**Background**

Fruit growers want to know the blossom, fruit and canopy of every tree, not a sample. They need a single-seat orchard vehicle with a built-in camera, flash and lidar rig. A driver takes it down each row once and brings home a record of both sides. We are a small builder of farm machines and expect to sell 12 a year. It is a premium product: buyers pay for reliable data.

**Goals**

- See trees 4 m tall from ground to top, on both sides, in rows 3.6 to 4 m apart.
- Hold each sensor's aim within half a degree over a rough day, yet let a fitter re-aim it by hand.
- Sense for 10 hours, engine running or not. The sensing equipment draws 170 W at 12 V.
- Reach 50 km/h on farm roads. Climb, and stop on, a 20% slope of soft ground.
- Carry a driver of 1,000 N and 43 kg of cargo.
- Let two people lift the rig off for calibration.

**Constraints**

- At most 2.6 m long, 1.35 m wide and 2.1 m high, for the trailer and low branches.
- At most 500 kg without driver and cargo.
- At least 150 mm of ground clearance at ride height and 180 mm of travel at each wheel.
- Turn inside a 7.5 m circle.
- Overturned and at rest, the loaded vehicle must not crush the driver.
- Dust, spray and washing: IP65 for the sensing equipment.
- Wheels: 12 inch rims with 25 inch tyres, four bolts on a 156 mm circle, which growers stock.
- The lidar is chosen: 103 mm across, 72 mm long, one 1/4-20 thread and two 4 mm pin holes 88.9 mm apart in its base.
- Twelve a year can't pay for injection moulds or casting dies, and two fitters build each vehicle.

## Design

**What the orchard asks of the machine**

I take 451 kg for the vehicle, 102 kg for the driver and 43 kg of cargo, so about 600 kg or 5.9 kN. A 20% slope takes 1.15 kN, and soft ground at 8% another 0.46 kN: 1.6 kN at the tyres. For potholes I take three times the standing wheel load. With 60% of the weight behind, that is 5.3 kN at a rear wheel. The last case is the vehicle lying on its cage.

**Engine behind the driver, rig above the cargo box**

An engine in front would leave the tail free. But the toe board stands at y = 1,470 and the nose posts' rear faces at 1,730, and the front drive and steering rack fill that space. The engine is 255 mm long; the vehicle is 2,355 mm, so it would grow to 2,610 mm and miss the limit. The engine goes behind the seat, with the gearbox over the rear axle.

The rig could stand on the cargo box, but that is a 3 mm plastic tub, and legs in it would cost cargo space. I hang the rig from the cage's two rear cross tubes by four clamps. About 40 kg at 3 g, some 0.35 m behind the clamps, makes 0.41 kN m. Over 367 mm between upper and lower clamps, each upper clamp pulls about 0.6 kN.

**A narrow backbone for long arms**

The lower rails are 40 x 40 x 3 tube in S355, only 180 mm apart. The arms' inner pivots then sit 142 mm from the middle, and the arms are 323 mm long. A rear wheel gets its 241 mm of travel from 17 degrees up and 27 down. Rails 110 mm further out on each side would shorten the arms to 213 mm, and the same droop would need about 42 degrees.

The rear damper takes 5.3 / 0.552 = 9.6 kN in a pothole. Its rail hangs on the rear cross tube, 80 mm outside the post: 8.0 kN x 80 mm / 2,480 mm3 = 258 MPa, against 355. This is the part of the chassis I would strain-gauge first. The sum covers one jolt; fatigue at the weld is still to be worked out, and may ask for a thicker tube.

The front drive stands on its own 8 mm plate. At the grip limit its bolts pull about 3.2 kN each, 50 mm from the rail's centre. Over a strip 100 mm wide that is 150 MPa, against 235. The belly's 3 mm would see seven times as much, so it ends behind the drive.

**Drive, brakes and steering**

The 567 cc engine gives 50 N m. Belt (1.46) and gears (10.6) raise it to 774 N m. After about 20% of losses I rate the rear drive at 620 N m, or 620 / 0.315 = 1.97 kN at the tyres against the 1.6 needed. At 420 rpm the wheels run 50 km/h. The front drive engages on demand. Four 400 N m calipers can hold 5.1 kN.

Turning the front wheels at standstill takes about 105 N m at the knuckles. Over 92 mm steering arms and an 8.25 mm pinion radius, that is 9.4 N m at the steering wheel, or 61 N at its rim. No power assistance is needed.

**Two A-frames instead of a mast**

A single 35 mm profile mast, 616 mm tall under 9 kg of heads, would lean 0.7 degrees in a 3 g side jolt. That alone breaks the half-degree limit. Two A-frames put the load along their legs. A lower spine joins them, and an upper one runs back from the front frame over a short post. The slotted 6063 profile needs no tooling, and its slots let heads slide until their views are clear.

The lidar sits at the tail with its axis along the row, so its beams sweep up one side and down the other. With an upright axis they would sweep nearly level and miss the treetops. The cameras' axes are about 1.6 m up, tilted 12 degrees. A 130 degree lens then reaches 77 degrees up and 53 down; a tree line 1.8 m away needs 53 and 42.

Motors for aiming would add seals and wiring to joints that are set at calibration. One M8 screw clamps each pivot: 8 kN x 0.15 x 13 mm = 16 N m, against about 7 N m from a strobe at 3 g. The tail rails have clamp levers.

The lidar is pinned to its bracket, which alone would fix its aim. So the bracket swings 10 degrees either way, about an M6 screw that lies across the row in the lower spine's side slot. A second screw, 30 mm behind it, clamps the bracket through a curved slot: 4 kN x 0.15 x 30 mm = 18 N m, against about 3 N m from the lidar at 3 g.

**Ten hours from its own supply**

Ten hours at 170 W is 1,700 Wh. One 12.8 V, 100 Ah battery holds 1,280 Wh and stops after 7.5 hours; two hold 2,560 Wh. They stand low in the tub, under steel straps screwed through its floor into the chassis.

The computer, converter, receiver and modem leave about 47 W in a sealed steel enclosure of 0.34 m2. At 6 W/m2K it runs some 23 K above the air. The camera housings close on 2 mm O-rings, squeezed by 0.4 mm behind a 20 degree lead-in.

**Making twelve a year**

- Chassis and cage: tube sawn or bent, plate cut by laser, all welded and powder-coated. One hand of a tube serves both sides where its holes allow.
- Shaped outer panels: 3 mm HDPE and ASA, thermoformed over bucks and trimmed on a router. This asks for draft and rounded corners.
- Intake pods: sintered PA12, because their inner ducts can't be formed from sheet.
- Uprights and knuckles: milled from aluminium plate. Camera housings: turned.
- Rig frame: profile sawn, and most of it drilled in a jig. Its plates, hoods and enclosure: cut by laser, and bent where needed.
- Bought: engine, gearboxes, shafts, dampers, struts, brakes, rack, seat, belt, lamps, wheels, strobes, lidar and electronics, except our own trigger board.

**Lines, assembly and service**

A bent steel channel covers the propeller shaft. Hoses, brake pipes and leads lie outside it, in ties along the belly. The left camera's lead has a loop for its whole tilt.

The chassis is welded first. Then come driveline, steering, suspension, exhaust and panels. The rig is built on a bench, set over the tail with the cage in place, and clamped. Seat belt and wheels follow. To lift the rig off, a hoist takes its weight at the lifting eye, and eight M6 screws free the four clamp caps.

**Check against the brief**

- Size: met; 2,355 mm long, 1,224 wide and 1,886 high over the strobe hoods, against 2,600, 1,350 and 2,100.
- Mass: to be weighed; the estimate is 451 kg dry, and 15 litres of fuel add 11 kg, which leaves 38 kg for whatever the estimate has missed.
- Clearance: to be measured under load; on round tyres it is 167 mm under the tow loop, about 180 under the belly, against 150. If the tyres squash by more than 17 mm, the loop must be shorter.
- Wheel travel: met; 208 mm in front, 241 behind, against 180.
- Turning circle: to be driven. The steering angles give about 7 m, but the rear wheels have no differential, which widens it; past 7.5 m, the gearbox needs one.
- Slope: drive and brakes met by calculation, 1.97 and 5.1 kN against 1.6 and 1.15; the park lock is to be tested, as is the grip of 0.28 that the climb asks of four tyres.
- Speed: to be driven; in the belt ratio above, 50 km/h asks for 6,500 rpm of the engine.
- Driver and cargo: driver met; 1,000 N at 3 g makes 1.4 MPa in the seat base's two walls, 370 x 3 mm each, against 235. Cargo isn't shown by weight, with nothing spare: I allow 109 kg on the tail, of which the rig with its batteries takes about 66. The rig is to be weighed, and the tub and its rails worked out for about 70, as the other 40 hang from the cage. Room is missed for anything bulky, because batteries, charger and fuse fill most of the tub. Such cargo needs a rack over the bonnet, standing on the strut rails; its load and the driver's view over it are to be worked out.
- Ten hours of sensing: met, 15 hours by capacity. Whether 15 litres of fuel last a working day is to be tested.
- Whole tree in view: to be tested; it holds if the 130 degrees lie across the picture's height.
- Aim within half a degree: to be tested. Cameras, strobes and lidar can be re-aimed by hand; the hold of the lidar's bracket is to be tested with the rest.
- IP65: to be tested, with the enclosure's temperature in full sun.
- Overturning: missed as drawn, and to be tested once changed. Resting level on both hoops, the crest sees 2.15 kN x 0.41 m / 3,360 mm3 = 260 MPa, against 355. The whole weight on one side would bend it: twice the load makes 520 MPa. The hoops need tube of at least twice the section modulus, 6,720 mm3, with stubs, couplers and feet worked out to match, and the pillars and outriggers below checked for the same load; the added mass, like the rack's, comes out of the 38 kg above. The rig stands above the cage and crushes first.
- Rig removal: missed by hand, and to be tested with a hoist, which growers must be asked about; about 40 kg is 20 for each of two people, too much at chest height and arm's length over the rear wheels. To spare their backs and the rig, the upper spine has a lifting eye above the rig's centre of mass, 0.34 m behind the clamps, so that a hoist holds the weight before the caps come off and the two only guide it. The eye is 6 mm steel; at its front screw it sees 0.4 kN x 17 mm / 170 mm3 = 40 MPa, against 235. The battery, antenna and scan-switch leads must first be drawn out of the enclosure, which is slow.
- Wheel and lidar interfaces: met; 12 inch rims, 25 inch tyres and four bolts on 156 mm, and for the lidar a 1/4-20 screw and two 4 mm pins 88.9 mm apart.
- Tooling and fitters: our own pieces need no injection moulds or casting dies; the hours and lifts for two fitters are to be worked out.
- Price: not costed.

The model below still has the thin hoops and no rack. Both hold up its release: the hoops because people can be hurt under them, and the rack because the brief asks for 43 kg of cargo.

design.py (build123d, millimetres) builds the pieces and their assembly, and ends with product, the parts list, where each made piece names the folder of its shop programs. Its other words: bodies: what moves as one, the first standing still; joins: how the copies of a body hold; joints: a tree, each at 0 in the pose drawn; stops: copies that meet at the end of a range; loops: pins that close a linkage; couples: gears, screws, belts and cables; rolls: how it runs on the floor; springs: their two ends; cables: drawn only; order: each copy with the way it comes from, and how far; show: about six seconds of the product at work; along: threaded on before the wire is fixed; carries: the load of its use; yearly: how many are made in a year; spec: the ratings, loads, sizes and flows of such a product; drives: what moves each axis; tools: tool points with their payload. Part 1 of 7:

FILE: design.py
"""Orchard scanning vehicle: a camera, strobe and lidar rig on a single-seat all-terrain vehicle.

x points to the vehicle's right, y forward and z up; the origin is on the ground under the rear axle.
"""

import math
from collections import defaultdict
from contextlib import contextmanager
from functools import cache
from itertools import combinations

from build123d import *


# ---- Wheels and hubs
WHEELBASE = 1562
AXLE_Z = 315  # also the tyres' radius over the lugs
REAR_TYRE_X, REAR_TYRE_W, REAR_RIM_W = 507, 210, 165  # 25 x 9-12
FRONT_TYRE_X, FRONT_TYRE_W, FRONT_RIM_W = 501, 188, 152  # 25 x 8-12
BEAD_R = 152  # 12 inch rim
HUB_FACE_X, HUB_FLANGE_D, HUB_FLANGE_T = 530, 184, 12
WHEEL_PCD, RIM_T = 156, 4  # 4 x 156 wheel pattern
CARRIER_X, CARRIER_T, CARRIER_HALF, CARRIER_RISE = 465, 50, 48, 42  # uprights and knuckles
BEARING_X, BEARING_BORE, BEARING_D, BEARING_W = 445, 35, 64, 37  # DAC35640037
BEARING_SEAT_D, JOURNAL_D = BEARING_D - 0.08, BEARING_BORE + 0.02  # bored U7, which grips in aluminium to 100 C, and ground m5
CIRCLIP_D, CIRCLIP_T, CIRCLIP_GROOVE, SHOULDER_D = 67, 2, 2.2, 56  # DIN 472 64 x 2
DISC_X, DISC_T, DISC_D, DISC_PCD, DISC_PILOT, DISC_SCREWS = 498, 4, 200, 72, 54, 6  # six M8 hold 520 N m by friction
CALIPER_PITCH, CALIPER_FOOT = 64, 12
SPLINE_ROOT, SPLINE_TIP, SPLINE_TEETH = 22, 25, 12
NUT_SEAT_X = 518
INNER_CV, OUTER_CV, CV_BALL = (108, 280), (402, AXLE_Z), 32  # x and z of the joints' centres

# ---- Chassis
BIG, SMALL, BOX_WALL, BOX_R = 40, 30, 3, 4  # square tubes
RAIL_X, RAIL_Z, TAIL_Y, NOSE_Y = 90, 215, -128, 1770
DECK_Z, BELLY_Z = RAIL_Z + BIG / 2, RAIL_Z - BIG / 2
SILL_X, SILL_Y = 420, (490, 1200)
OUTRIGGER_Y = (600, 1180)
PILLAR_FOOT_Y, CAGE_CROSS_Y, CAGE_CROSS_Z, CAGE_CROSS_HALF = 520, 305, 942, 465
BOX_RAIL_X, BOX_RAIL_Z = 190, 750
PILLAR_LEAN = math.degrees(math.atan2(PILLAR_FOOT_Y - CAGE_CROSS_Y, CAGE_CROSS_Z - BIG / 2 - DECK_Z))
MID_CROSS_Y = 359
DASH_Y, NOSE_CROSS_Y, TOP_Z, DASH_HALF, NOSE_HALF, TOP_RAIL_X = 1400, 1750, 835, 484, 440, 300
DASH_POST_Y = 1490  # ahead of the driver's toes
HOOD_Z = TOP_Z + BIG / 2
PLATE_T, PAD_T, FOOT_T, FOOT_PITCH = 3, 10, 6, 84
RIVET_D, RIVET_L, RIVET_HEAD, CRUSH_D = 9, 13, 0.5, 14  # M6 rivet nuts with a flush head; sleeves for the struts' screws
REAR_PLATE = [(108, 192), (108, 270), (174, 434), (235, 470), (235, 635), (105, 650), (105, 715)]
REAR_RIB, RIB_T, REAR_BOLT_Z, REAR_HOLES = [(74, 262), (94, 262), (156, 434), (128, 434)], 6, (375, 465), [(88, 385), (66, 315)]
HITCH_Z, HITCH_T, GUSSET_X, TOW_ROD = 245, 6, 68, 12
THIN_WALL, NOTCH_STOCK = 2, 5  # of small tubes; a notched tube stops so far short of the other's axis
ENGINE_FEET, GEARBOX_FEET = [(x, 550) for x in (-128, 128)], [(x, -68) for x in (-84, 84)]  # engine and gearbox ride as one on four rubber mounts
MOUNT_D, MOUNT_H, MOUNT_DISC, LUG_T = 40, 22, 2, 14
GUARD_Y, GUARD_ROOF_Y, GUARD_W, GUARD_H = (276, 1448), 318, 50, 50  # the channel over the propeller shaft and both its joints
LINE_TIE_X, LINE_TIE_Y, RAIL_TIE_Y, TIE_HOLE = 40, (385, 560, 870, 1110, 1350), 225, 6.5  # ties for the lines beside it, and on the rails behind it
BELT_ANCHOR_X, BELT_BOLT, SHOULDER_BOLT, WEBBING = 240, 55, 20, (48, 1.5)  # a lap bolt lies 55 above and ahead of its tube, in line with the pull
GUIDE_Z, GUIDE_DROP, GUIDE_BAR_D = 1290, 40, 8  # the shoulder belt turns over a bar 550 above the hip point
FRONT_DRIVE_FEET = [(x, WHEELBASE + y) for x in (-40, 40) for y in (-50, 50)]
DRIVE_PLATE_Y, DRIVE_PLATE_T = 1450, 8  # from here forward the belly is thicker, and takes the front drive's torque to the rails
SEAT_BASE_HALF, SEAT_BASE_Y, SEAT_Z = 108, (640, 1010), 520
SEAT_SCREWS, TANK_SCREWS = [(700, 490), (950, 490)], [(825, 400)]  # y and z
SEAT_STEPS, BULKHEAD_KNEE = (0, 25, 50), 525  # the seat can be set so far forward; where the wall behind it leans back
RACK_PLATE_T, RACK_SCREW_X = 5, 40
RADIATOR_Z, CORE_HALF, CORE_T, CORE_GAP, FAN_D = (414, 786), 220, 38, 28, 300  # its screws; a core of 440 x 340 stands off the posts

# ---- Suspension
PIVOT_X, LOWER_Z, UPPER_Z, PIVOT_HALF = 142, 200, 320, 100  # inner pivots
BUSH_D, SLEEVE_D, SLEEVE_L, SPACER_L, FORK_PLAY = 22, 36, 42, 47.6, 0.4
BUSH_L, BUSH_FLANGE_D, BUSH_FLANGE_T = 20, 34, 2.5  # two flanged bushes in each sleeve take the thrust
ARM_BRACKET_T, ARM_POST_H = 4, 105  # a post backs each bracket of the rear arms
POST_DRAIN_D, POST_DRAIN_Z = 8, 8  # the post is open at its top, and drains just above the weld at its foot
OUTER_RISE, BOSS_W, EAR_T, UPRIGHT_SPACER_L = 95, 40, 8, 40.6  # outer pivots above and below the axle
BRACKET_GAP, EAR_GAP = SPACER_L + FORK_PLAY, UPRIGHT_SPACER_L + FORK_PLAY
SPACER_D, UPRIGHT_BUSH_D, LINK_EAR_T = 14, 18, 8
LOWER_ARM_D, UPPER_ARM_D, FRONT_ARM_D, UPPER_ARM_WALL = 32, 25, 28, 3
LOWER_BOW = [(PIVOT_X, -PIVOT_HALF, LOWER_Z), (402, -PIVOT_HALF, LOWER_Z), (402, PIVOT_HALF, LOWER_Z), (PIVOT_X, PIVOT_HALF, LOWER_Z)]
UPPER_BOW = [(PIVOT_X, -PIVOT_HALF, UPPER_Z), (345, -PIVOT_HALF, UPPER_Z), (410, -64, 388), (410, 64, 388), (345, PIVOT_HALF, UPPER_Z), (PIVOT_X, PIVOT_HALF, UPPER_Z)]
FRONT_BOW = [(PIVOT_X, -PIVOT_HALF, LOWER_Z), (215, -PIVOT_HALF, LOWER_Z), (445, 0, LOWER_Z), (215, PIVOT_HALF, LOWER_Z), (PIVOT_X, PIVOT_HALF, LOWER_Z)]
ARM_DECK_T = 4
ARM_DECK_Z = LOWER_Z + LOWER_ARM_D / 2 + ARM_DECK_T
DAMPER_Y, DAMPER_EYE_W, DAMPER_RISE = -48, 30, 30
DAMPER_FOOT = (322, DAMPER_Y, ARM_DECK_Z + DAMPER_RISE)
DAMPER_TOP = (BOX_RAIL_X, DAMPER_Y, BOX_RAIL_Z - SMALL / 2 - DAMPER_RISE)
REAR_SPRING = (130, 410, 64, 10.5, 10, 7)  # seats along the damper, mean diameter, wire, open coils, and close coils that touch at ride height
REAR_TRAVEL = (-17, 27)  # degrees of the lower arm: 241 at the wheel
BAR_Y, BAR_Z, BAR_D, BAR_CLAMP_X, BAR_CLAMP_PITCH = -147, 590, 18, 212, 56
BAR_BRACKET_L = 120  # from each rear post out between a clamp's bolts
BAR_BUSH_D, BAR_BUSH_L, BAR_STRAP_W, BAR_STRAP_T, BAR_RING_L = 30, 34, 26, 3, 8
LINK_TOP, LINK_FOOT, EYE_BALL_W = (332, 52, 575), (332, 52, 248), 24
LINK_NECK_D, LINK_SEAT_D = 11, 18  # the spacers of a link's ball flare out to their seats
BAR_PATH = [(LINK_TOP[0], LINK_TOP[1] - EYE_BALL_W / 2, LINK_TOP[2]), (LINK_TOP[0], -40, LINK_TOP[2]), (285, BAR_Y, BAR_Z)]
BALL_PLATE_T, BALL_SEAT_D = 6, 32
KNUCKLE_LOW, KNUCKLE_HIGH, STRUT_BOLTS, PINCH_Z = 74, 112, (68, 96), 62  # from the axle
STUD_D, STUD_DEPTH, SLIT_W, SLIT_END = 14, 26, 2, 44  # the knuckle's clamp on the ball joint
CASTER = 4  # knuckle and strut lean back about the axle, for 22 of trail
BALL_JOINT = (CARRIER_X, AXLE_Z - (AXLE_Z - LOWER_Z - FRONT_ARM_D / 2 - BALL_PLATE_T / 2) / math.cos(math.radians(CASTER)))  # x and z on the upright knuckle
HOSE_EYE = (50, 62)  # beside and along the strut
STRUT_FOOT, STRUT_TOP, STRUT_PITCH = (370, 400), (TOP_RAIL_X, 786), 76
FRONT_SPRING = (120, 362, 72, 8, 7, 8)
FRONT_TRAVEL = (-18, 19)  # degrees of the arm: 208 at the wheel

# ---- Steering and driveline
WHEEL_CENTRE, WHEEL_D, WHEEL_RAKE, COLUMN_L = (0, 1165, 945), 310, 22, 150
RACK_Y, RACK_Z, RACK_END_X, RACK_HALF, PINION_R, STEER_LOCK = 1684, 256, 122, 56, 8.25, 360
PINION_Y = RACK_Y - 20  # the pinion stands upright behind the rack
RACK_TRAVEL = math.radians(STEER_LOCK) * PINION_R
TIE_END, STEER_ARM_T = (478, 92, 272), 16  # on the upright knuckle: 36 degrees of lock inside, 31 outside, and 0.2 of toe over the travel
TIE_DROP, TIE_STUD_D, TIE_COLLAR_D = 17, 12, 24  # the tie rod hangs so far under the steering arm, and clears it at full droop
CRANK, INPUT, BELT_X = (480, 400), (215, 500), -215  # y and z of the clutches
DRIVE_R, DRIVEN_R, STAGE_RATIO, BEVEL_RATIO = 56, 82, 2.2, 3.7  # belt radii, each of three gear stages, the front shaft
PROP_Z, PROP_D, PROP_WALL, PROP_JOINT_D, PROP_YOKE_L, PROP_FLOAT = 219, 30, 2, 34, 46, 6  # the tube whirls at 4200 rpm, and turns at 1550 at 50 km/h
TIE_PLATE_T, TIE_BOLTS = 6, ([(245, 290), (245, 510)], [(375, 300), (375, 480)])  # y and z on the gearbox and on the engine
DUCT_D, DUCT_WALL, POD_OUTLET = 50, 3, (497, 345, 870)  # air ducts
FILLER_AT, FILLER_D, TANK_INLET, FILLER_HOSE_D, FILLER_HOSE_WALL = (330, 100), 50, (-62, 632, 490), 32, 4  # up and ahead of the left pillar
TANK_OUTLET, TANK_VENT, VENT_HOSE_D, VENT_VALVE_X = (-56, 652, 275), (40, 634, 499), 11, -130
DUCT_BEND, FILLER_ELBOW, FILLER_BEND = 60, 40, 100  # centre-line radii: the ducts bear 56, and the filler hose 100 beyond its moulded elbow
SILENCER_Y, SILENCER_Z, SILENCER_D, SILENCER_HALF = -186, 668, 90, 195
TAIL_PIPE, PIPE_D = [(-62, SILENCER_Y, SILENCER_Z), (-62, -250, 572), (-272, -278, 577)], 30
EXHAUST_PORT, EXHAUST_GASKET_T, THROTTLE, THROTTLE_D = (70, 400, SILENCER_Z), 1.5, (0, 300, 670), 46
HEADER = [(x, y, SILENCER_Z) for x, y in ((EXHAUST_PORT[0] + EXHAUST_GASKET_T, EXHAUST_PORT[1]), (280, EXHAUST_PORT[1]), (280, SILENCER_Y), (SILENCER_HALF + EXHAUST_GASKET_T, SILENCER_Y))]
HEADER_D, FLANGE_T, FLANGE_PITCH, SHIELD_T = 35, 6, 60, 1.5
BELLOWS_Y, HEADER_SHIELD_Z, HEADER_SHIELD_SCREWS = (170, 310), 708, (-95, 110, 290)
STAY_X, STAY_Z, STAY_SHIELD_Y, TAIL_POCKET = 158, 742, -160, (-208, 790)  # the tail panel's lower fixing; y and z of its screw
STARTER_BATTERY = (245, 490)
SOLENOID = ((305, 563), 50, 26, 46)  # centre, width, length and height on the engine pan

# ---- Cage
CAGE_D, CAGE_WALL, CAGE_BEND, CROSS_D, DOOR_BAR_D, COUPLER_L = 45, 2.5, 100, 32, 25, 76
CAGE_REAR_FOOT = (436, CAGE_CROSS_Y, CAGE_CROSS_Z + BIG / 2 + PAD_T + FOOT_T)
CAGE_FRONT_FOOT = (398, DASH_Y, HOOD_Z + PAD_T + FOOT_T)
CAGE_BENDS = [(280, 326, 1460), (168, 612, 1655), (180, 900, 1540), (232, 1175, 1480)]
CAGE_JOINT_Z = (1190, 1135)  # rear and front couplers
CAGE_CROSS_ZS = dict(rear_low=1127, rear_high=1494.5, front_low=1045, front_high=1497)
DOOR_BAR_Z, DOOR_BAR_KNEE, DOOR_BAR_UP, DOOR_BAR_REACH = 1020, (400, 765, 1000), 495, 365

# ---- Body panels: corners of the right half, x, y, z
RIM_Z, TUB_FLOOR_Z = 937, BOX_RAIL_Z + SMALL / 2
PANEL_T, PANEL_R, PANEL_BLEND = 3, 8, 3  # wall, outside corners, inside corners
TRIM_R = 6.5  # corners of trimmed edges
TAIL_SCREWS, FENDER_SCREWS = [(270, -115), (400, -113)], [(472, -48), (478, 128)]
TUB_SCREWS = [(BOX_RAIL_X, 50), (BOX_RAIL_X, 210)]
FRONT_FENDER_SCREWS, BONNET_SCREWS = [(470, DASH_Y), (425, NOSE_CROSS_Y)], [(TOP_RAIL_X, 1460), (TOP_RAIL_X, 1690)]
NOSE_SCREW_X, DASH_SCREW_X, POD_SCREW_X, BULKHEAD_SCREW_X = 150, (160, 290), (362, 388), 260
ROCKER_SCREW_Y, FLOOR_SCREWS, FOOTWELL_SCREW_X, TOE_SCREW_Z = (720, 1080), [(SILL_X, 680), (SILL_X, 1140), (RAIL_X, 1300)], (330, 385), (395, 575)
FOOTWELL_BOLT_X = 186  # through the toe board
FLAP_SCREWS, SIDE_SCREWS = (200, 440), (290, 570)  # up the pillar
SKIN_T, FLAP_T, FLOOR_T = 2, 4, 4
TAIL_LAMP = [(291, 788, 12), (317, 840, 10), (494, 866, 16), (502, 815, 16), (346, 742, 12)]  # x, z, radius
TAIL_LAMP_Y, TAIL_LAMP_SKEW, TAIL_BULB = -172, 8, (350, 797)
HEAD_LAMP, HEAD_LAMP_Y = [(205, 700, 10), (190, 765, 10), (385, 790, 10), (370, 735, 10)], 1790

# ---- Rig frame
PROFILE, SLOT, LIP, SLOT_DEPTH, CAVITY, CORE = 35, 8.2, 2.5, 11, 16.4, 6.8  # slot 8 profile, core for M8
HALF, SINK_D = PROFILE / 2, 14  # counterbore of an end screw, down to the slot's floor
BASE_Z, SIDE_X, REAR_FRAME_Y, FRONT_FRAME_Y = 1077.5, 277.5, -269.5, 267.5
LOWER_SPINE_Z, UPPER_SPINE_Z, LOWER_SPINE_END, UPPER_SPINE_END = 1468.5, 1711, -375, -180
REAR_LEG_SLOPE, FRONT_LEG_SLOPE, POST_TOP, TOP_BAR_HALF = 60, 61, 1300, 82
PACK_HALF, PACK_RAILS, PACK_BOLT_X = 250, 3, 152
MID_POST_Y, JOINT_T = 32, 4
TAIL_RAIL_L, TAIL_RAIL_X, TAIL_RAIL_HOLES, FORK_RISE, FORK_SCREW = 292, 172, 7, 32, 24
NAME_PLATE, NAME_PLATE_Z, NAME_SCREW_Z = (300, 74), 1191, 1210
CLAMP_PITCH, CLAMP_W, CLAMP_H, CLAMP_CAP, SADDLE_FLOOR = 52, 25, 70, 23, 6
EYE_SCREW_Y, EYE_FACE_Y, EYE_T = (-32, -12), 8, 6  # the lifting eye stands over the rig's centre of mass, between the upper strobes' hoods

# ---- Sensor heads
PIVOT_RISE, PIVOT_FOOT, PIVOT_SCREW, TONGUE = 38, 6, 9, 2  # axis above the foot, the foot, its screw beside the clamp face, its tongue in the slot
UPPER_TILT, LOWER_TILT, CAMERA_TILT = 37, -20, 12
UPPER_STROBE_Y, LOWER_STROBE_Y, CAMERA_PIVOT_Y = (-152, 100), (-137, 44), (-112, 170)  # looking left, looking right
HOOD_T, HOOD_NOSE, HOOD_TAIL, HOOD_TOP, HOOD_HALF, BAND_L = 2, 104, -148, 141, 62, 70
HOOD_SCREWS, HOOD_SCREW_Z = (50, 84), 121
CAMERA_NOSE, CAMERA_NOSE_D, CAMERA_NOSE_L, CAMERA_D, CAMERA_L = 72, 88, 80, 68, 240
CAMERA_BORE, CAMERA_THREAD, BEZEL_THREAD, GLAND_THREAD, WINDOW_D, WINDOW_T = 56, 62, 82, 16, 76, 4
CAMERA_OFFSET, CAMERA_SCREWS, CAMERA_RAIL = 68, (-100, -122), (-255, 25)  # beside and along its rail
LIDAR_D, LIDAR_L, LIDAR_Y, LIDAR_Z, LIDAR_PINS = 103, 72, -406, 1525, 88.9  # 16-channel puck: 1/4-20 and two 4 mm pins
LIDAR_FOOT_Y, LIDAR_BRACKET_T, DOWEL_HOLE = (-362, -332), 6, 3.98  # the pins are pressed in
SWING = {  # how far each clamped head turns from where it is set, until it meets its neighbour
    "left camera": [-33.5, 40],
    "right camera": [-21, 30],
    "upper left strobe": [-23.5, 41.5],
    "upper right strobe": [-23.5, 30.5],
    "lower left strobe": [-56.5, 116],
    "lower right strobe": [-56.5, 5.5],
    "left tail rail": [-28, 35],
    "right tail rail": [-28, 35],
    "lidar": [-10, 10],  # to the ends of its bracket's slot
    "door": [0, 94],
}

# ---- Electrics
BOX_W, BOX_Z, BOX_Y, BOX_T, DOOR_Y, DOOR_GAP = 286, 1287, (96, 247), 1.5, 90.5, 1.5
STRAP_X, STRAP_T, BOX_BOLT_Z, GEAR_PLATE_T, STAND_OFF_H = 100, 3, 126, 6, 12
GLANDS, VENT_AT, TUB_GLAND = [(x, y) for y in (140, 180) for x in (-100, -50, 0, 50, 100)] + [(125, 160), (75, 160)], (-125, 160), (245, 225)
LOCK_AT, HINGE_AT, HINGE_Z = (-100, BOX_Z), (151, 108), (BOX_Z - 90, BOX_Z + 90)
BOARD, BOARD_T, BOARD_R, BOARD_HOLES, BOARD_AT, BOARD_LIFT = (110, 60), 1.6, 2, (102, 52), (-70, BOX_Z - 25), 8
SPINE_TIES, LEG_TIES = (-302, -60), (1396, 1560)
STROBE_PLUG_X, STROBE_PLUG_Y, SUPPLY_PLUG, SIGNAL_PLUG = (-33, -11, 11, 33), -22, (-47, 10), (22, 23)  # on the trigger board
CAMERA_PLUGS = [(50, 13), (50, 2)]
BATTERY, BATTERY_Y, STRAP_W, STRAP_GROOVE = (305, 158, 210), (8, 168), 25, 3


# ======================================================================== features

X, Y, Z = Vector(1, 0, 0), Vector(0, 1, 0), Vector(0, 0, 1)
PLANES = {"x": (Plane.YZ, 1), "y": (Plane.XZ, -1), "z": (Plane.XY, 1)}
CUT, KEEP = Mode.SUBTRACT, Mode.INTERSECT
PITCH = {3: 0.5, 4: 0.7, 5: 0.8, 6: 1, 8: 1.25, 10: 1.5, 12: 1.75}
CLEAR = {3: 3.4, 4: 4.5, 5: 5.5, 6: 6.6, 8: 9, 10: 11}
SIDES = (1, -1)


def sin(degrees):
    return math.sin(math.radians(degrees))


def cos(degrees):
    return math.cos(math.radians(degrees))


def tan(degrees):
    return math.tan(math.radians(degrees))


def flip(point, side):
    x, y, z = point
    return Vector(side * x, y, z)


def both(points):
    """Points of the right half, and their mirror images in reverse order."""
    return [*points, *[(-p[0], *p[1:]) for p in reversed(points) if p[0]]]


def cast_back(point):
    """A point of the upright knuckle and strut, once they lean back about the front axle."""
    return Vector(0, WHEELBASE, AXLE_Z) + (Vector(point) - Z * AXLE_Z).rotate(Axis.X, CASTER)


def oblong(u0, u1, v0, v1, radius=0):
    return [(u0, v0, radius), (u1, v0, radius), (u1, v1, radius), (u0, v1, radius)]


def ring_of(radius, count, start=0):
    return [(radius * cos(start + 360 * k / count), radius * sin(start + 360 * k / count)) for k in range(count)]


def outline(corners):
    """A face on XY from corners (u, v) or (u, v, radius)."""
    points, turns = [Vector(c[0], c[1]) for c in corners], []
    for k, corner in enumerate(corners):
        here, radius = points[k], corner[2] if len(corner) > 2 else 0
        back, on = (points[k - 1] - here).normalized(), (points[(k + 1) % len(points)] - here).normalized()
        half = back.get_angle(on) / 2
        reach = radius / tan(half) if radius else 0
        middle = here + (back + on).normalized() * (radius / sin(half) - radius) if radius else None
        turns.append((here + back * reach, middle, here + on * reach))
    edges = []
    for (start, middle, end), following in zip(turns, turns[1:] + turns[:1]):
        if middle is not None:
            edges.append(Edge.make_three_point_arc(start, middle, end))
        if (following[0] - end).length > 1e-6:
            edges.append(Edge.make_line(end, following[0]))
    return Face(Wire(edges))


def prism(axis, outlines, start, end, mode=Mode.ADD):
    """Extrudes one outline, or a list of them, along an axis or a plane's normal."""
    plane, way = PLANES[axis] if isinstance(axis, str) else (axis, 1)
    with BuildSketch(plane.offset(way * start)) as sketch:
        add([outline(o) for o in (outlines if isinstance(outlines[0], list) else [outlines])])
    extrude(sketch.sketch, amount=abs(end - start), dir=plane.z_dir * math.copysign(1, way * (end - start)), mode=mode)


def block(x0, x1, y0, y1, z0, z1, radius=0, mode=Mode.ADD):
    prism("z", oblong(x0, x1, y0, y1, radius), z0, z1, mode)


def rod(start, end, diameter, mode=Mode.ADD):
    way = Vector(end) - Vector(start)
    with Locations(Plane(start, z_dir=way)):
        Cylinder(diameter / 2, way.length, align=(Align.CENTER, Align.CENTER, Align.MIN), mode=mode)


def ball(centre, radius, mode=Mode.ADD):
    with Locations(centre):
        Sphere(radius, mode=mode)


def turned(profile, at=(0, 0, 0), along=Z, mode=Mode.ADD):
    """Revolves a profile of (radius, height[, corner radius]) about an axis."""
    with BuildSketch(Plane(at, x_dir=Plane(at, z_dir=along).x_dir, z_dir=-Plane(at, z_dir=along).y_dir)) as sketch:
        add(outline(profile))
    revolve(sketch.sketch, Axis(at, along), mode=mode)


def holes(points, along, diameter, depth):
    """Holes that start at the points; one of a thread's size is tapped."""
    with Locations(*[Plane(p, z_dir=along) for p in points]):
        Cylinder(diameter / 2, depth, align=(Align.CENTER, Align.CENTER, Align.MIN), mode=CUT)


def blind_taps(points, along, size, depth):
    core, floor = (size - PITCH[size]) / 2, depth + 3 * PITCH[size]
    for point in points:
        turned([(0, 0), (size / 2, 0), (size / 2, depth), (core, depth), (core, floor), (0, floor + core / tan(59))], point, along, CUT)


def strip(axis, line, thickness, start, end, radius=None):
    """Bent sheet: one face follows the line, the metal lies to its left."""
    radius, points = radius or thickness, [Vector(*p) for p in line]
    ways = [(b - a).normalized() for a, b in zip(points, points[1:])]
    near, far = [], []
    for point, before, after in zip(points, ways[:1] + ways, ways + ways[-1:]):
        turn, normal = before.cross(after).Z, Z.cross(before + after).normalized()
        other = point + normal * (thickness / normal.dot(Z.cross(before)))
        radii = (0, 0) if abs(turn) < 1e-9 else (radius + thickness, radius) if turn > 0 else (radius, radius + thickness)
        near.append((point.X, point.Y, radii[0]))
        far.append((other.X, other.Y, radii[1]))
    prism(axis, near + far[::-1], start, end)


def fold(plane, a, b, angle, thickness, radius=None):
    """Bends sheet up (+) or down along the edge a to b, toward the left; gives the flange's plane, with x along the edge."""
    radius, start, end = radius or thickness, plane.from_local_coords((*a, 0)), plane.from_local_coords((*b, 0))
    edge = Plane(start, x_dir=end - start, z_dir=plane.z_dir)
    axis = Axis(start + plane.z_dir * (radius + thickness if angle > 0 else -radius), edge.x_dir * math.copysign(1, angle))
    with BuildSketch(Plane(start, x_dir=edge.x_dir, z_dir=-edge.y_dir)) as sketch:
        add(outline(oblong(0, (end - start).length, 0, thickness)))
    revolve(sketch.sketch, axis, abs(angle))
    origin = axis.position + (start - axis.position).rotate(Axis((0, 0, 0), axis.direction), abs(angle))
    return Plane(origin, x_dir=edge.x_dir, z_dir=plane.z_dir.rotate(Axis((0, 0, 0), axis.direction), abs(angle)))


def bent(points, diameter, wall=0, radius=0, mode=Mode.ADD):
    """Tube or rod along straights that are joined by bends of one radius, or of one each."""
    points, edges = [Vector(p) for p in points], []
    start, radii = points[0], radius if isinstance(radius, tuple) else (radius,) * len(points)
    for before, here, after, radius in zip(points, points[1:], points[2:], radii):
        back, on = (before - here).normalized(), (after - here).normalized()
        half = back.get_angle(on) / 2
        first, last = here + back * (radius / tan(half)), here + on * (radius / tan(half))
        edges += [Edge.make_line(start, first), Edge.make_three_point_arc(first, here + (back + on).normalized() * (radius / sin(half) - radius), last)]
        start = last
    with BuildSketch(Plane(points[0], z_dir=points[1] - points[0])) as sketch:
        Circle(diameter / 2)
        if wall:
            Circle(diameter / 2 - wall, mode=CUT)
    sweep(sketch.sketch, Wire(edges + [Edge.make_line(start, points[-1])]), mode=mode)


def mitre(length, start, end):
    """Saws a bar that lies along z from 0 to length; the cuts lean along x by these angles."""
    reach = 40
    prism("y", [(-reach, -reach * tan(start)), (reach, reach * tan(start)), (reach, length + reach * tan(end)), (-reach, length - reach * tan(end))], -reach, reach, KEEP)


def box_tube(size, length, start=0, end=0):
    with BuildSketch(Plane.XY.offset(-size)) as sketch:
        RectangleRounded(size, size, BOX_R)
        RectangleRounded(size - 2 * BOX_WALL, size - 2 * BOX_WALL, BOX_R - BOX_WALL, mode=CUT)
    extrude(sketch.sketch, amount=length + 2 * size)
    mitre(length, start, end)


@cache
def profile_section():
    floor, roof = HALF - SLOT_DEPTH, HALF - LIP
    groove = [(SLOT / 2, HALF + 1), (SLOT / 2, roof), (CAVITY / 2, roof), (CAVITY / 2, floor + 3.4), (CAVITY / 2 - 3.4, floor)]
    with BuildSketch() as sketch:
        RectangleRounded(PROFILE, PROFILE, 2)
        with PolarLocations(0, 4):
            add(outline(both(groove)), mode=CUT)
            add(outline(oblong(10.2, 15.5, 10.2, 15.5)), mode=CUT)
        Circle(CORE / 2, mode=CUT)
    return sketch.sketch


def slotted_bar(length, start=0, end=0, tapped=()):
    """The rig's profile along z; tapped: the ends (0 or 1) whose core takes an M8 screw."""
    extrude(profile_section().moved(Pos(0, 0, -PROFILE)), amount=length + 2 * PROFILE, dir=Z)
    mitre(length, start, end)
    for far in tapped:
        holes([(0, 0, far * length)], -Z if far else Z, 8, 24)


def honeycomb(u0, u1, v0, v1, width, height, web, radius=0, inside=lambda u, v: True):
    """Six-sided cells that fill a field."""
    cells, tip = [], height / 2
    for row in range(int((v1 - v0 - height) / ((height + web) / 2)) + 1):
        v, step = v0 + height / 2 + row * (height + web) / 2, 2 * (width - tip + web)
        for k in range(int((u1 - u0) / step) + 1):
            u = u0 + width / 2 + (k + row % 2 / 2) * step
            cell = [(u + du, v + dv, radius) for du, dv in ((width / 2, 0), (width / 2 - tip, tip), (tip - width / 2, tip), (-width / 2, 0), (tip - width / 2, -tip), (width / 2 - tip, -tip))]
            if u + width / 2 <= u1 and all(inside(*c[:2]) for c in cell):
                cells.append(cell)
    return cells


def facets(corners):
    """The planes (normal, distance) of the convex body on these corners."""
    points, planes = [Vector(c) for c in corners], []
    for a, b, c in combinations(points, 3):
        normal = (b - a).cross(c - a)
        if normal.length > 1e-3:
            for way in (normal.normalized(), -normal.normalized()):
                if not any(way.dot(n) > 1 - 1e-9 for n, _ in planes) and all(way.dot(p - a) < 1e-6 for p in points):
                    planes.append((way, way.dot(a)))
    return planes


def bevels(planes, corners, width, over=35):
    """Further planes that break the sharp creases between facets."""
    touched = [{k for k, c in enumerate(corners) if abs(n.dot(Vector(c)) - d) < 1e-4} for n, d in planes]
    creases = [(a[0], b[0], corners[min(p & q)]) for (a, p), (b, q) in combinations(zip(planes, touched), 2) if len(p & q) > 1 and a[0].get_angle(b[0]) > over]
    return [((m + n).normalized(), (m + n).normalized().dot(Vector(c)) - width * sin(m.get_angle(n) / 2)) for m, n, c in creases]


def faceted(planes):
    """The solid that these planes enclose."""
    faces = []
    for k, (normal, distance) in enumerate(planes):
        plane = Plane(normal * distance, z_dir=normal)
        rim = [plane.from_local_coords((u, v, 0)) for u, v in ring_of(9000, 4)]
        for other, limit in planes[:k] + planes[k + 1 :]:
            over, kept = [other.dot(p) - limit for p in rim], []
            for i, point in enumerate(rim):
                if over[i - 1] * over[i] < 0:
                    kept.append(rim[i - 1] + (point - rim[i - 1]) * (over[i - 1] / (over[i - 1] - over[i])))
                if over[i] <= 0:
                    kept.append(point)
            rim = kept
        rim = [p for i, p in enumerate(rim) if (p - rim[i - 1]).length > 1e-7]
        if len(rim) > 2:
            faces.append(Face(Wire.make_polygon(rim)))
    return Solid(Shell(faces))


def gem(corners, inset=0, bevel=0, mode=Mode.ADD):
    """A faceted body on these corners."""
    planes = facets(corners)
    add(faceted([(n, d - inset) for n, d in planes + (bevels(planes, corners, bevel) if bevel else [])]), mode=mode)


class Skin:
    """A thermoformed panel, drawn in the vehicle's coordinates and built with its pull along z."""

    def __init__(self, origin, pull, across, side=1, radius=PANEL_R, foot=None):
        """foot: the level where a panel with no flat rim is cut off square, to stand on the router's table."""
        self.side, self.radius, self.foot, self.forms, self.windows, self.drillings = side, radius, foot, [], [], []
        self.plane, self.pull = Plane(flip(origin, side), x_dir=flip(across, side), z_dir=flip(pull, side)), Vector(pull).normalized()

    def local(self, point):
        return self.plane.to_local_coords(flip(point, self.side))

    def shape(self, corners, mode=Mode.ADD, bevel=0):
        """Keeps the facets that the sheet lies on."""
        planes = [(n, d) for n, d in facets(corners) if n.Z * (1 if mode == Mode.ADD else -1) > 0.06]
        self.forms.append((mode, planes + (bevels(planes, corners, bevel, 50) if bevel else [])))
        return planes

    def raised(self, corners):
        return self.shape([self.local(c) for c in corners])

    def bump(self, corners):
        """A raised shape whose sides run down along the pull, with draft."""
        points = [self.local(c) for c in corners]
        middle, low = sum(points, Vector()) / len(points), min(p.Z for p in points) - 40
        return self.shape(points + [Vector(p.X, p.Y, low) + Vector(p.X - middle.X, p.Y - middle.Y).normalized() * (0.25 * (p.Z - low)) for p in points])

    def blend(self, first, second, width=1.5 * PANEL_BLEND):
        """Fills the crease between two raised shapes."""
        self.forms.append((Mode.ADD, [((m + n).normalized(), (d + e + width) / (m + n).length) for m, d in first for n, e in second]))

    def sunk(self, floor, flare):
        """A recess whose walls open by flare over 100 of the pull."""
        points = [Vector(p) for p in floor]
        middle = sum(points, Vector()) / len(points)
        mouth = [p + self.pull * 100 + (p - middle) * (flare / min(((a + b) / 2 - middle).length for a, b in zip(points, points[1:] + points[:1]))) for p in points]
        self.shape([self.local(c) for c in points + mouth], CUT, PANEL_BLEND)

    def trim(self, corners):
        self.edge = [self.local(c) for c in corners]

    def drill(self, points, along, diameter):
        way = self.local(Vector(along)) - self.local(Vector())
        self.drillings.append(([self.local(p) - way for p in points], way, diameter, PANEL_T + 2))

    @cache
    def core(self):
        """The solid that lies one corner radius under the outer face."""
        stock = [(way, max(way.dot(p) for p in self.edge) + 20) for way in (X, -X, Y, -Y)] + [(-Z, 80 - min(p.Z for p in self.edge))]
        with BuildPart() as core:
            for mode, planes in self.forms:
                add(faceted([(n, d - self.radius) for n, d in planes] + stock if mode == Mode.ADD else [(n, d + self.radius) for n, d in planes] + [(Z, 2000)]), mode=mode)
        return core.solids().sort_by(SortBy.VOLUME)[-1]

    @cache
    def body(self, inset):
        """The solid under the outer face, or under the face so far inside it; its edges are rounded."""
        return self.core().offset_3d([], self.radius - inset, kind=Kind.ARC)

    def build(self):
        add(self.body(0))
        add(self.body(PANEL_T), mode=CUT)
        prism("z", [(p.X, p.Y, TRIM_R) for p in self.edge], self.foot or min(p.Z for p in self.edge) - 70, 900, KEEP)
        if self.windows:
            prism("z", self.windows, -900, 900, CUT)
        for drilling in self.drillings:
            holes(*drilling)


# ======================================================================== standard parts

HEX_FLATS = {4: 7, 5: 8, 6: 10, 8: 13, 10: 16, 12: 18, 16: 24, 20: 30}
HEX_KEY = {3: 2, 4: 2.5, 5: 3, 6: 4, 8: 5}
WASHERS = {"Panel washer": (6.4, 12, 1.6), "Cage washer": (8.4, 16, 1.6), "Pack washer": (8.4, 23, 4), "Clutch washer": (10.5, 28, 4), "Axle washer": (21, 37, 3), "Seat washer": (6.4, 18, 1.6), "Stud washer": (13, 24, 2.5)}


def hexagon(flats, start, end, mode=Mode.ADD):
    prism("z", ring_of(flats / 2 / cos(30), 6), start, end, mode)


def shank(size, length):
    return [(0, -length), (size / 2 - 0.4, -length), (size / 2, 0.4 - length), (size / 2, 0)]


@cache
def make_button_screw(size, length):
    radius, height = {3: 2.85, 4: 3.8, 5: 4.75, 6: 5.25, 8: 7}[size], 0.55 * size
    with BuildPart() as screw:
        turned(shank(size, length) + [(radius, 0), (radius, 0.55 * height, 0.55 * height), (0.42 * radius, height), (0, height)])
        hexagon(HEX_KEY[size], 0.4 * height, height, CUT)
    return screw.part


@cache
def make_cap_screw(size, length):
    radius = {3: 2.75, 4: 3.5, 5: 4.25, 6: 5, 8: 6.5}[size]
    with BuildPart() as screw:
        turned(shank(size, length) + [(radius, 0), (radius, 0.9 * size), (radius - 0.1 * size, size), (0, size)])
        hexagon(HEX_KEY[size] * 1.22, 0.45 * size, size, CUT)
    return screw.part


@cache
def make_hex_bolt(size, length):
    with BuildPart() as bolt:
        turned(shank(size, length) + [(0, 0)])
        hexagon(HEX_FLATS[size], 0, {6: 4, 8: 5.3, 10: 6.4}[size])
    return bolt.part


@cache
def make_washer(bore, diameter, thickness):
    with BuildPart() as washer:
        turned(oblong(bore / 2, diameter / 2, 0, thickness))
    return washer.part


@cache
def make_lock_nut(size):
    body, height = {5: (4.7, 6.2), 6: (5.2, 7), 8: (6.8, 9.2), 10: (8.4, 11.4), 12: (10.8, 14.4), 20: (18, 24)}[size]
    with BuildPart() as nut:
        hexagon(HEX_FLATS[size], 0, body)
        turned([(0, body), (0.47 * HEX_FLATS[size], body), (0.4 * HEX_FLATS[size], height), (0, height)])
        holes([(0, 0, 0)], Z, size, height)
    return nut.part


# ======================================================================== chassis: welded from square tube and plate

PILLAR_UP, PILLAR_FRONT = Vector(0, -sin(PILLAR_LEAN), cos(PILLAR_LEAN)), Vector(0, cos(PILLAR_LEAN), sin(PILLAR_LEAN))
PILLAR_L = (CAGE_CROSS_Z - BIG / 2 - DECK_Z) / cos(PILLAR_LEAN)
REAR_PLATE_Y = TAIL_Y - PLATE_T
RACK_PLATE_Y = NOSE_CROSS_Y - BIG / 2 - RACK_PLATE_T
SILENCER_LUG_X, DOOR_TAB_SCREW = 45, 32
BALL_CENTRE, STRUT_CENTRE = (cast_back((x, 0, z)) for x, z in (BALL_JOINT, STRUT_TOP))
BELT_ANCHORS = {"buckle": (BELT_ANCHOR_X, OUTRIGGER_Y[0], DECK_Z), "lap": (-BELT_ANCHOR_X, OUTRIGGER_Y[0], DECK_Z), "shoulder": (-BELT_ANCHOR_X, CAGE_CROSS_Y, CAGE_CROSS_Z + BIG / 2)}
BELT_BOLTS = {name: Vector(foot) + (Z * SHOULDER_BOLT if name == "shoulder" else (Y + Z) * BELT_BOLT) for name, foot in BELT_ANCHORS.items()}
VENT_VALVE = Vector(VENT_VALVE_X, MID_CROSS_Y + SMALL / 2, BOX_RAIL_Z)


def on_pillar(up, front=0, out=0, side=1):
    return flip(Vector(SILL_X + out, PILLAR_FOOT_Y, DECK_Z) + PILLAR_UP * up + PILLAR_FRONT * front, side)


def rivet_holes(points, along):
    for point in points:
        turned([(0, 0), (RIVET_D / 2 + RIVET_HEAD, 0), (RIVET_D / 2, RIVET_HEAD), (RIVET_D / 2, BOX_WALL), (0, BOX_WALL)], point, along, CUT)


def make_rivet_nut():
    """As it goes in; the bulge that setting raises behind the wall is left off"""
    return revolved([(3, -RIVET_L), (RIVET_D / 2 - 0.4, -RIVET_L), (RIVET_D / 2, 0.4 - RIVET_L), (RIVET_D / 2, -RIVET_HEAD), (RIVET_D / 2 + RIVET_HEAD, 0), (3.3, 0), (3.3, -2), (3, -2)])


def make_crush_sleeve():
    return revolved(oblong(CLEAR[8] / 2, CRUSH_D / 2, 0, BIG))


def member(size, length, top=(), front=(), back=(), under=(), through=(), lean=0):
    """Square tube along z with holes for rivet nuts in one wall, at these distances; its top is +x and its front -y."""
    with BuildPart() as tube:
        box_tube(size, length, lean, lean)
        for places, normal in ((top, X), (front, -Y), (back, Y), (under, -X)):
            rivet_holes([normal * (size / 2) + Z * s for s in places], -normal)
        if through:
            holes([(size / 2, 0, s) for s in through], -X, CRUSH_D, size)
    return tube.part


def about_middle(half, places):
    return [half + side * x for x in places for side in SIDES]


def make_lower_rail():
    with BuildPart() as rail:
        add(member(BIG, NOSE_Y - TAIL_Y, top=[y - TAIL_Y for x, y in FLOOR_SCREWS if x == RAIL_X]))
        holes([(BIG / 2, 0, RAIL_TIE_Y - TAIL_Y)], -X, TIE_HOLE, BOX_WALL)
    return rail.part


def make_arm_post():
    with BuildPart() as post:
        add(member(BIG, ARM_POST_H))
        holes([(0, -BIG / 2, POST_DRAIN_Z)], Y, POST_DRAIN_D, BOX_WALL)
    return post.part


def make_rear_post():
    return member(SMALL, BOX_RAIL_Z - SMALL / 2 - DECK_Z)


def make_bar_bracket():
    """Backs the rear plate under a clamp of the anti-roll bar, and takes its twist to the rear post"""
    return member(SMALL, BAR_BRACKET_L)


def make_rear_cross_tube():
    return member(SMALL, 2 * BOX_RAIL_X - SMALL, back=about_middle(BOX_RAIL_X - SMALL / 2, [SILENCER_LUG_X]))


def make_box_rail():
    return member(SMALL, MID_CROSS_Y - SMALL / 2 - TAIL_Y, top=[y - TAIL_Y for _, y in TUB_SCREWS], back=[y - TAIL_Y for y in HEADER_SHIELD_SCREWS])


def make_box_cross_tube():
    return member(SMALL, 2 * BOX_RAIL_X - SMALL)


def make_mid_cross_tube():
    return member(SMALL, 2 * SILL_X - BIG, front=[SILL_X - BIG / 2 + VENT_VALVE_X])


def make_pillar():
    return member(BIG, PILLAR_L, top=[DOOR_BAR_UP - DOOR_TAB_SCREW], under=FLAP_SCREWS, front=SIDE_SCREWS, back=SIDE_SCREWS, lean=-PILLAR_LEAN)


def make_cage_cross_member():
    return member(BIG, 2 * CAGE_CROSS_HALF, top=about_middle(CAGE_CROSS_HALF, POD_SCREW_X), front=about_middle(CAGE_CROSS_HALF, [BULKHEAD_SCREW_X]))

def make_outrigger():
    start = RAIL_X + BIG / 2
    return member(BIG, SILL_X - BIG / 2 - start, front=[x - start for x in FOOTWELL_SCREW_X])


def make_sill():
    rockers = [y - SILL_Y[0] for y in ROCKER_SCREW_Y]
    return member(BIG, SILL_Y[1] - SILL_Y[0], top=[y - SILL_Y[0] for x, y in FLOOR_SCREWS if x == SILL_X], front=rockers, back=rockers)


def make_dash_post():
    return member(BIG, TOP_Z - BIG / 2 - DECK_Z, under=[z - DECK_Z for z in TOE_SCREW_Z])


def make_nose_post():
    return member(BIG, TOP_Z - BIG / 2 - DECK_Z, under=[z - DECK_Z for z in RADIATOR_Z])


def make_dash_cross_member():
    return member(BIG, 2 * DASH_HALF, top=about_middle(DASH_HALF, [FRONT_FENDER_SCREWS[0][0]]), back=about_middle(DASH_HALF, DASH_SCREW_X))


def make_nose_cross_member():
    return member(BIG, 2 * NOSE_HALF, top=about_middle(NOSE_HALF, [FRONT_FENDER_SCREWS[1][0]]), front=about_middle(NOSE_HALF, [NOSE_SCREW_X]))


def make_strut_rail():
    start = DASH_Y + BIG / 2
    return member(BIG, NOSE_CROSS_Y - DASH_Y - BIG, top=[y - start for _, y in BONNET_SCREWS], through=about_middle(STRUT_CENTRE.Y - start, [STRUT_PITCH / 2]))


def make_top_rail():
    """From the dash's cross member to the nose's, over a dash post"""
    return member(BIG, NOSE_CROSS_Y - DASH_Y - BIG)


def flat(corners, thickness, *drillings, windows=()):
    """A flat plate on XY; each drilling is (diameter, points)."""
    with BuildPart() as plate:
        prism("z", corners, 0, thickness)
        for diameter, points in drillings:
            holes([(*p, 0) for p in points], Z, diameter, thickness)
        if windows:
            prism("z", list(windows), 0, thickness, CUT)
    return plate.part


def make_belly_plate():
    drains = [(side * 45, y) for y in (450, 800, 1150) for side in SIDES]
    ties = [(side * LINE_TIE_X, y) for y in LINE_TIE_Y for side in SIDES]
    return flat(both([(RAIL_X, TAIL_Y + 10, 10), (RAIL_X, DRIVE_PLATE_Y)]), PLATE_T, (20, drains), (TIE_HOLE, ties))


def make_front_drive_plate():
    return flat(both([(RAIL_X, DRIVE_PLATE_Y), (RAIL_X, NOSE_Y - 10, 10)]), DRIVE_PLATE_T, (CLEAR[10], FRONT_DRIVE_FEET))


def make_rear_plate():
    clamps = [(side * BAR_CLAMP_X, BAR_Z + way * BAR_CLAMP_PITCH / 2) for side in SIDES for way in SIDES]
    return flat(both([(*p, 8) for p in REAR_PLATE]), PLATE_T, (CLEAR[8], clamps + [(0, z) for z in REAR_BOLT_Z]), (12, both(REAR_HOLES)), windows=[oblong(-30, 30, 262, 338, 8)])


def make_plate_rib():
    return flat([(*p, 6) for p in REAR_RIB], RIB_T)


def make_hitch_gusset():
    return flat([(0, 0), (-34, 0), (-34, -6), (-6, -46), (0, -46)], HITCH_T)


def make_hitch_plate():
    return flat(both([(100, 0), (100, -14, 6), (26, -78, 14)]), HITCH_T, (20, [(0, -52)]), (16, [(-52, -24), (52, -24)]))


TOW_LOOP = [(-24, -22, 0), (-24, -22, -72), (24, -22, -72), (24, -22, 0)]


def make_tow_loop():
    with BuildPart() as loop:
        with BuildLine() as path:
            Line(TOW_LOOP[0], Vector(TOW_LOOP[1]) + Z * 24)
            ThreePointArc(Vector(TOW_LOOP[1]) + Z * 24, (0, *TOW_LOOP[1][1:]), Vector(TOW_LOOP[2]) + Z * 24)
            Line(Vector(TOW_LOOP[2]) + Z * 24, TOW_LOOP[3])
        with BuildSketch(Plane.XY.shift_origin(TOW_LOOP[0])):
            Circle(TOW_ROD / 2)
        sweep(path=path.line)
    return loop.part


STARTER, STARTER_SCREW, PAN_X = (175, 90, 155), 63, 80


def make_engine_pan():
    straps = [(STARTER_BATTERY[0], STARTER_BATTERY[1] + side * STARTER_SCREW) for side in SIDES]
    corners = [(PAN_X, 410, 10), (340, 410, 10), (340, 590, 10), (272, 590), (260, 578), (220, 578), (208, 590), (PAN_X, 590, 10)]
    return flat(corners, PAD_T, (10, ENGINE_FEET[1:]), (6, straps), (5, unit_screws(SOLENOID)))


def make_engine_pad():
    """Carries the engine's left mount"""
    x, y = ENGINE_FEET[0]
    return flat(oblong(x - 22, -PAN_X, y - 35, y + 25, 10), PAD_T, (10, [(x, y)]))


def make_mount_pad():
    return flat(oblong(-20, 20, -22, 22, 6), PAD_T, (10, [(0, 0)]))


def make_shaft_guard():
    """Parts the propeller shaft and its joints from the tank above and from the lines beside them"""
    half, top = GUARD_W / 2, BELLY_Z + GUARD_H
    with BuildPart() as guard:
        strip("y", both([(half, BELLY_Z), (half, top)]), THIN_WALL, *GUARD_Y)
        block(-half, half, GUARD_Y[0], GUARD_ROOF_Y, top - 14, top, mode=CUT)  # the gearbox's shaft comes in from above
        holes([(0, PROP_Y[1] - PROP_PIN, top)], -Z, 10, THIN_WALL)
    return guard.part


def fir_tree_tie(x0, x1, height):
    """A cable tie round a bundle, on a barbed foot for a wall of 3; z = 0 on the wall"""
    foot = TIE_HOLE / 2 - 0.1
    with BuildPart() as tie:
        prism("y", oblong(x0 - 1.2, x1 + 1.2, 0, height + 2.4, 4.2), -4, 4)
        prism("y", oblong(x0, x1, 1.2, height + 1.2, 3), -4, 4, CUT)
        turned([(0, 0.6), (foot, 0.6), (foot, -PLATE_T), (foot + 0.6, -PLATE_T), (foot - 1, -PLATE_T - 4), (0, -PLATE_T - 4)])
    return tie.part


def make_tunnel_tie():
    return fir_tree_tie(GUARD_W / 2 + 2 - LINE_TIE_X, RAIL_X - BIG / 2 - 2 - LINE_TIE_X, BIG - 4)


def make_rail_tie():
    return fir_tree_tie(-7, 7, 7)


def make_belt_anchor():
    """Stands on a 40 tube: x forward, y up"""
    corners = [(-BIG / 2, 0), (BIG / 2 - 2, 0), (BIG / 2 + 6, 12, 6), (BELT_BOLT + 34, BELT_BOLT - 6, 18), (BELT_BOLT + 4, BELT_BOLT + 30, 18), (-BIG / 2, 24, 10)]
    return flat(corners, PAD_T, (10, [(BELT_BOLT, BELT_BOLT)]))


def make_shoulder_anchor():
    """Stands on the cage cross member"""
    return flat([(2 - BIG / 2, 0), (BIG / 2 - 2, 0), (BIG / 2 - 2, SHOULDER_BOLT + 18, 16), (2 - BIG / 2, SHOULDER_BOLT + 18, 16)], PAD_T, (10, [(0, SHOULDER_BOLT)]))


def make_tail_stay():
    """From the rear cross tube to a pocket of the tail panel; it carries the heat shield too."""
    (y, z), face = TAIL_POCKET, TAIL_POCKET[0] + PANEL_T
    with BuildPart() as stay:
        strip("x", [(face, z + 13), (face, STAY_Z), (TAIL_Y, STAY_Z)], PLATE_T, -14, 14)
        rivet_holes([(0, face, z)], Y)
        holes([(0, STAY_SHIELD_Y, STAY_Z)], Z, CLEAR[6], PLATE_T)
    return stay.part


def make_rack_plate():
    return flat(oblong(-RAIL_X, RAIL_X, -18, 42, 4), RACK_PLATE_T, (CLEAR[8], [(side * RACK_SCREW_X, 0) for side in SIDES]))


def make_cage_pad():
    return flat(oblong(-28, 28, -56, 56, 10), PAD_T, (8, [(0, side * FOOT_PITCH / 2) for side in SIDES]))


def arm_bracket(top):
    half = BRACKET_GAP / 2 + ARM_BRACKET_T
    with BuildPart() as bracket:
        strip("z", [(70, half), (0, half), (0, -half), (70, -half)], ARM_BRACKET_T, -20, top + 20)
        prism("y", [(-1, -20), (50, -20, 14), (50, top + 20, 14), (-1, top + 20)], -half, half, KEEP)
        holes([(PIVOT_X - RAIL_X - BIG / 2, -half, z) for z in {0, top}], Y, 10.5, 2 * half)
        if top:
            window = [(18, 26), (40, 34), (40, top / 2 - 5), (18, top / 2 - 5)]
            prism("y", [[(x, z, 4) for x, z in window], [(x, top - z, 4) for x, z in window]], -half, half, CUT)
    return bracket.part


def make_rear_arm_bracket():
    return arm_bracket(UPPER_Z - LOWER_Z)


def make_front_arm_bracket():
    return arm_bracket(0)


def make_damper_bracket():
    half = DAMPER_EYE_W / 2 + 0.2 + PLATE_T
    with BuildPart() as bracket:
        strip("x", [(-half, 50), (-half, 0), (half, 0), (half, 50)], PLATE_T, -15, 15)
        prism("y", [(-15, -1), (15, -1), (15, DAMPER_RISE + 15, 15), (-15, DAMPER_RISE + 15, 15)], -half, half, KEEP)
        holes([(0, -half, DAMPER_RISE)], Y, 10.5, 2 * half)
    return bracket.part


def make_seat_base():
    """One of two like halves, about the middle of the seat."""
    height, half, middle = SEAT_Z - DECK_Z, (SEAT_BASE_Y[1] - SEAT_BASE_Y[0]) / 2, sum(SEAT_BASE_Y) / 2
    with BuildPart() as base:
        strip("y", [(SEAT_BASE_HALF - 4, 0), (SEAT_BASE_HALF - 4, height), (0, height)], PLATE_T, -half, half)
        rivet_holes([(SEAT_BASE_HALF - 4, y - middle, z - DECK_Z) for y, z in SEAT_SCREWS], -X)
        holes([(0, y - middle, z - DECK_Z) for y, z in TANK_SCREWS], X, CLEAR[6], SEAT_BASE_HALF)
    return base.part


def make_seat_wall():
    """Closes the seat base behind the tank, and takes its side load down to the rails"""
    half, top, (x, _, z) = SEAT_BASE_HALF - 4 - PLATE_T, SEAT_Z - PLATE_T, TANK_INLET
    arch, guard = GUARD_W / 2 + 3, BELLY_Z + GUARD_H + 3
    corners = [(half, DECK_Z), (half, top, PLATE_T), (x + 48, top), (x + 48, z - 42, 12), (-half, z - 42), (-half, DECK_Z), (-arch, DECK_Z), (-arch, guard, 5), (arch, guard, 5), (arch, DECK_Z)]
    return flat(corners, PLATE_T, (20, [TANK_OUTLET[::2]]), (18, [TANK_VENT[::2]]))


COLUMN = Plane(WHEEL_CENTRE, x_dir=X, z_dir=(0, sin(WHEEL_RAKE), cos(WHEEL_RAKE)))  # y runs down the column
COLUMN_DROP, COLUMN_SCREW, COLUMN_T = 24, (22, 64), 4


def make_column_bracket():
    web, ends = -COLUMN_DROP - COLUMN_T, [COLUMN.to_local_coords(Vector(0, DASH_Y - BIG / 2, TOP_Z + dz)) for dz in (16, -16)]
    cheek = [(35, web - COLUMN_T), (35, -58, 6), (200, -58, 10), (ends[1].Y, ends[1].Z), (ends[0].Y, ends[0].Z), (112, -36), (96, -36), (96, web - COLUMN_T)]
    with BuildPart() as bracket:
        strip("y", [(40, web - 10), (40, -COLUMN_DROP), (-40, -COLUMN_DROP), (-40, web - 10)], COLUMN_T, 35, 96)
        for side in SIDES:
            prism("x", cheek, side * (40 - COLUMN_T), side * 40)
        holes([(side * COLUMN_SCREW[0], COLUMN_SCREW[1], -COLUMN_DROP) for side in SIDES], -Z, CLEAR[6], COLUMN_T)
    return bracket.part


# ======================================================================== cage

CAGE_LINE = [Vector(p) for p in (CAGE_REAR_FOOT, *CAGE_BENDS, CAGE_FRONT_FOOT)]


def cage_point(segment, z):
    a, b = CAGE_LINE[segment : segment + 2]
    return a + (b - a) * ((z - a.Z) / (b.Z - a.Z))


def cage_way(segment):
    return (CAGE_LINE[segment + 1] - CAGE_LINE[segment]).normalized()


COUPLERS = [(cage_point(0, CAGE_JOINT_Z[0]), cage_way(0)), (cage_point(2, 1585), cage_way(2)), (cage_point(4, CAGE_JOINT_Z[1]), cage_way(4))]
CROSS_TUBES = {name: (cage_point(segment, CAGE_CROSS_ZS[name]), cage_way(segment)) for name, segment in dict(rear_low=0, rear_high=1, front_high=3, front_low=4).items()}


def hoop_path(part, side):
    """The rear (0) or front (1) hoop between two couplers, from its own origin."""
    (a, a_way), (b, b_way) = COUPLERS[part : part + 2]
    points = [a + a_way * (COUPLER_L / 2), *CAGE_LINE[1 + 2 * part : 3 + 2 * part], b - b_way * (COUPLER_L / 2)]
    return [flip(p - points[0], side) for p in points]


def hoop(part, side):
    with BuildPart() as tube:
        bent(hoop_path(part, side), CAGE_D, CAGE_WALL, CAGE_BEND)
    return tube.part


def make_right_rear_hoop():
    return hoop(0, 1)


def make_left_rear_hoop():
    return hoop(0, -1)


def make_right_front_hoop():
    return hoop(1, 1)


def make_left_front_hoop():
    return hoop(1, -1)


def cage_stub(foot, coupler):
    length, lean = (coupler - foot).length - COUPLER_L / 2, (coupler - foot).get_angle(Z)
    with BuildPart() as stub:
        turned(oblong(CAGE_D / 2 - CAGE_WALL, CAGE_D / 2, -30, length))
        mitre(length + 1, -lean, 0)
    return stub.part


def make_rear_cage_stub():
    return cage_stub(CAGE_LINE[0], COUPLERS[0][0])


def make_front_cage_stub():
    return cage_stub(CAGE_LINE[-1], COUPLERS[2][0])


def make_cage_foot():
    return flat(oblong(-28, 28, -56, 56, 10), FOOT_T, (CLEAR[8], [(0, side * FOOT_PITCH / 2) for side in SIDES]))


def make_cage_coupler():
    """Two halves that bolt together, drawn as one"""
    body, plug, half = CAGE_D / 2 + 1, CAGE_D / 2 - CAGE_WALL - 0.25, COUPLER_L / 2
    with BuildPart() as coupler:
        side = [(0, half + 18), (plug - 1, half + 18), (plug, half + 17), (plug, half), (body, half), (body, half - 8), (body - 2, half - 10)]
        turned(side + [(r, -z) for r, z in reversed(side)])
        for z in (-15, 15):
            rod((15, 0, z), (30, 0, z), 18, CUT)
            rod((14, 0, z), (23, 0, z), 14)
    return coupler.part


def cross_tube(name):
    point, way = CROSS_TUBES[name]
    with BuildPart() as tube:
        turned(oblong(CROSS_D / 2 - THIN_WALL, CROSS_D / 2, NOTCH_STOCK - point.X, point.X - NOTCH_STOCK), along=X)
        for side in SIDES:
            rod(flip(X * point.X - way * 60, side), flip(X * point.X + way * 60, side), CAGE_D, CUT)
    return tube.part


def make_rear_lower_cross_tube():
    return cross_tube("rear_low")


def make_rear_upper_cross_tube():
    return cross_tube("rear_high")


def make_front_upper_cross_tube():
    return cross_tube("front_high")


def make_front_lower_cross_tube():
    return cross_tube("front_low")


def door_bar_path(side):
    root, end = cage_point(0, DOOR_BAR_Z), on_pillar(DOOR_BAR_UP, BIG / 2 + FLAP_T)
    return [flip(p - root, side) for p in (root + (Vector(DOOR_BAR_KNEE) - root).normalized() * 12, Vector(DOOR_BAR_KNEE), end + PILLAR_FRONT * DOOR_BAR_REACH, end)]


def door_bar(side):
    with BuildPart() as bar:
        bent(door_bar_path(side), DOOR_BAR_D, THIN_WALL, 2 * DOOR_BAR_D)
        rod(flip(cage_way(0) * -50, side), flip(cage_way(0) * 50, side), CAGE_D, CUT)
    return bar.part


def make_right_door_bar():
    return door_bar(1)


def make_left_door_bar():
    return door_bar(-1)


NET_X, NET_T = SILL_X + DOOR_BAR_D / 2 + 2, 1.5
NET = [(610, 760, 8), (625, 815, 8), (830, 872), (1120, 893), (1400, 918, 4), (1400, 890, 4), (1170, 860), (985, 690), (860, 505, 8), (760, 560)]
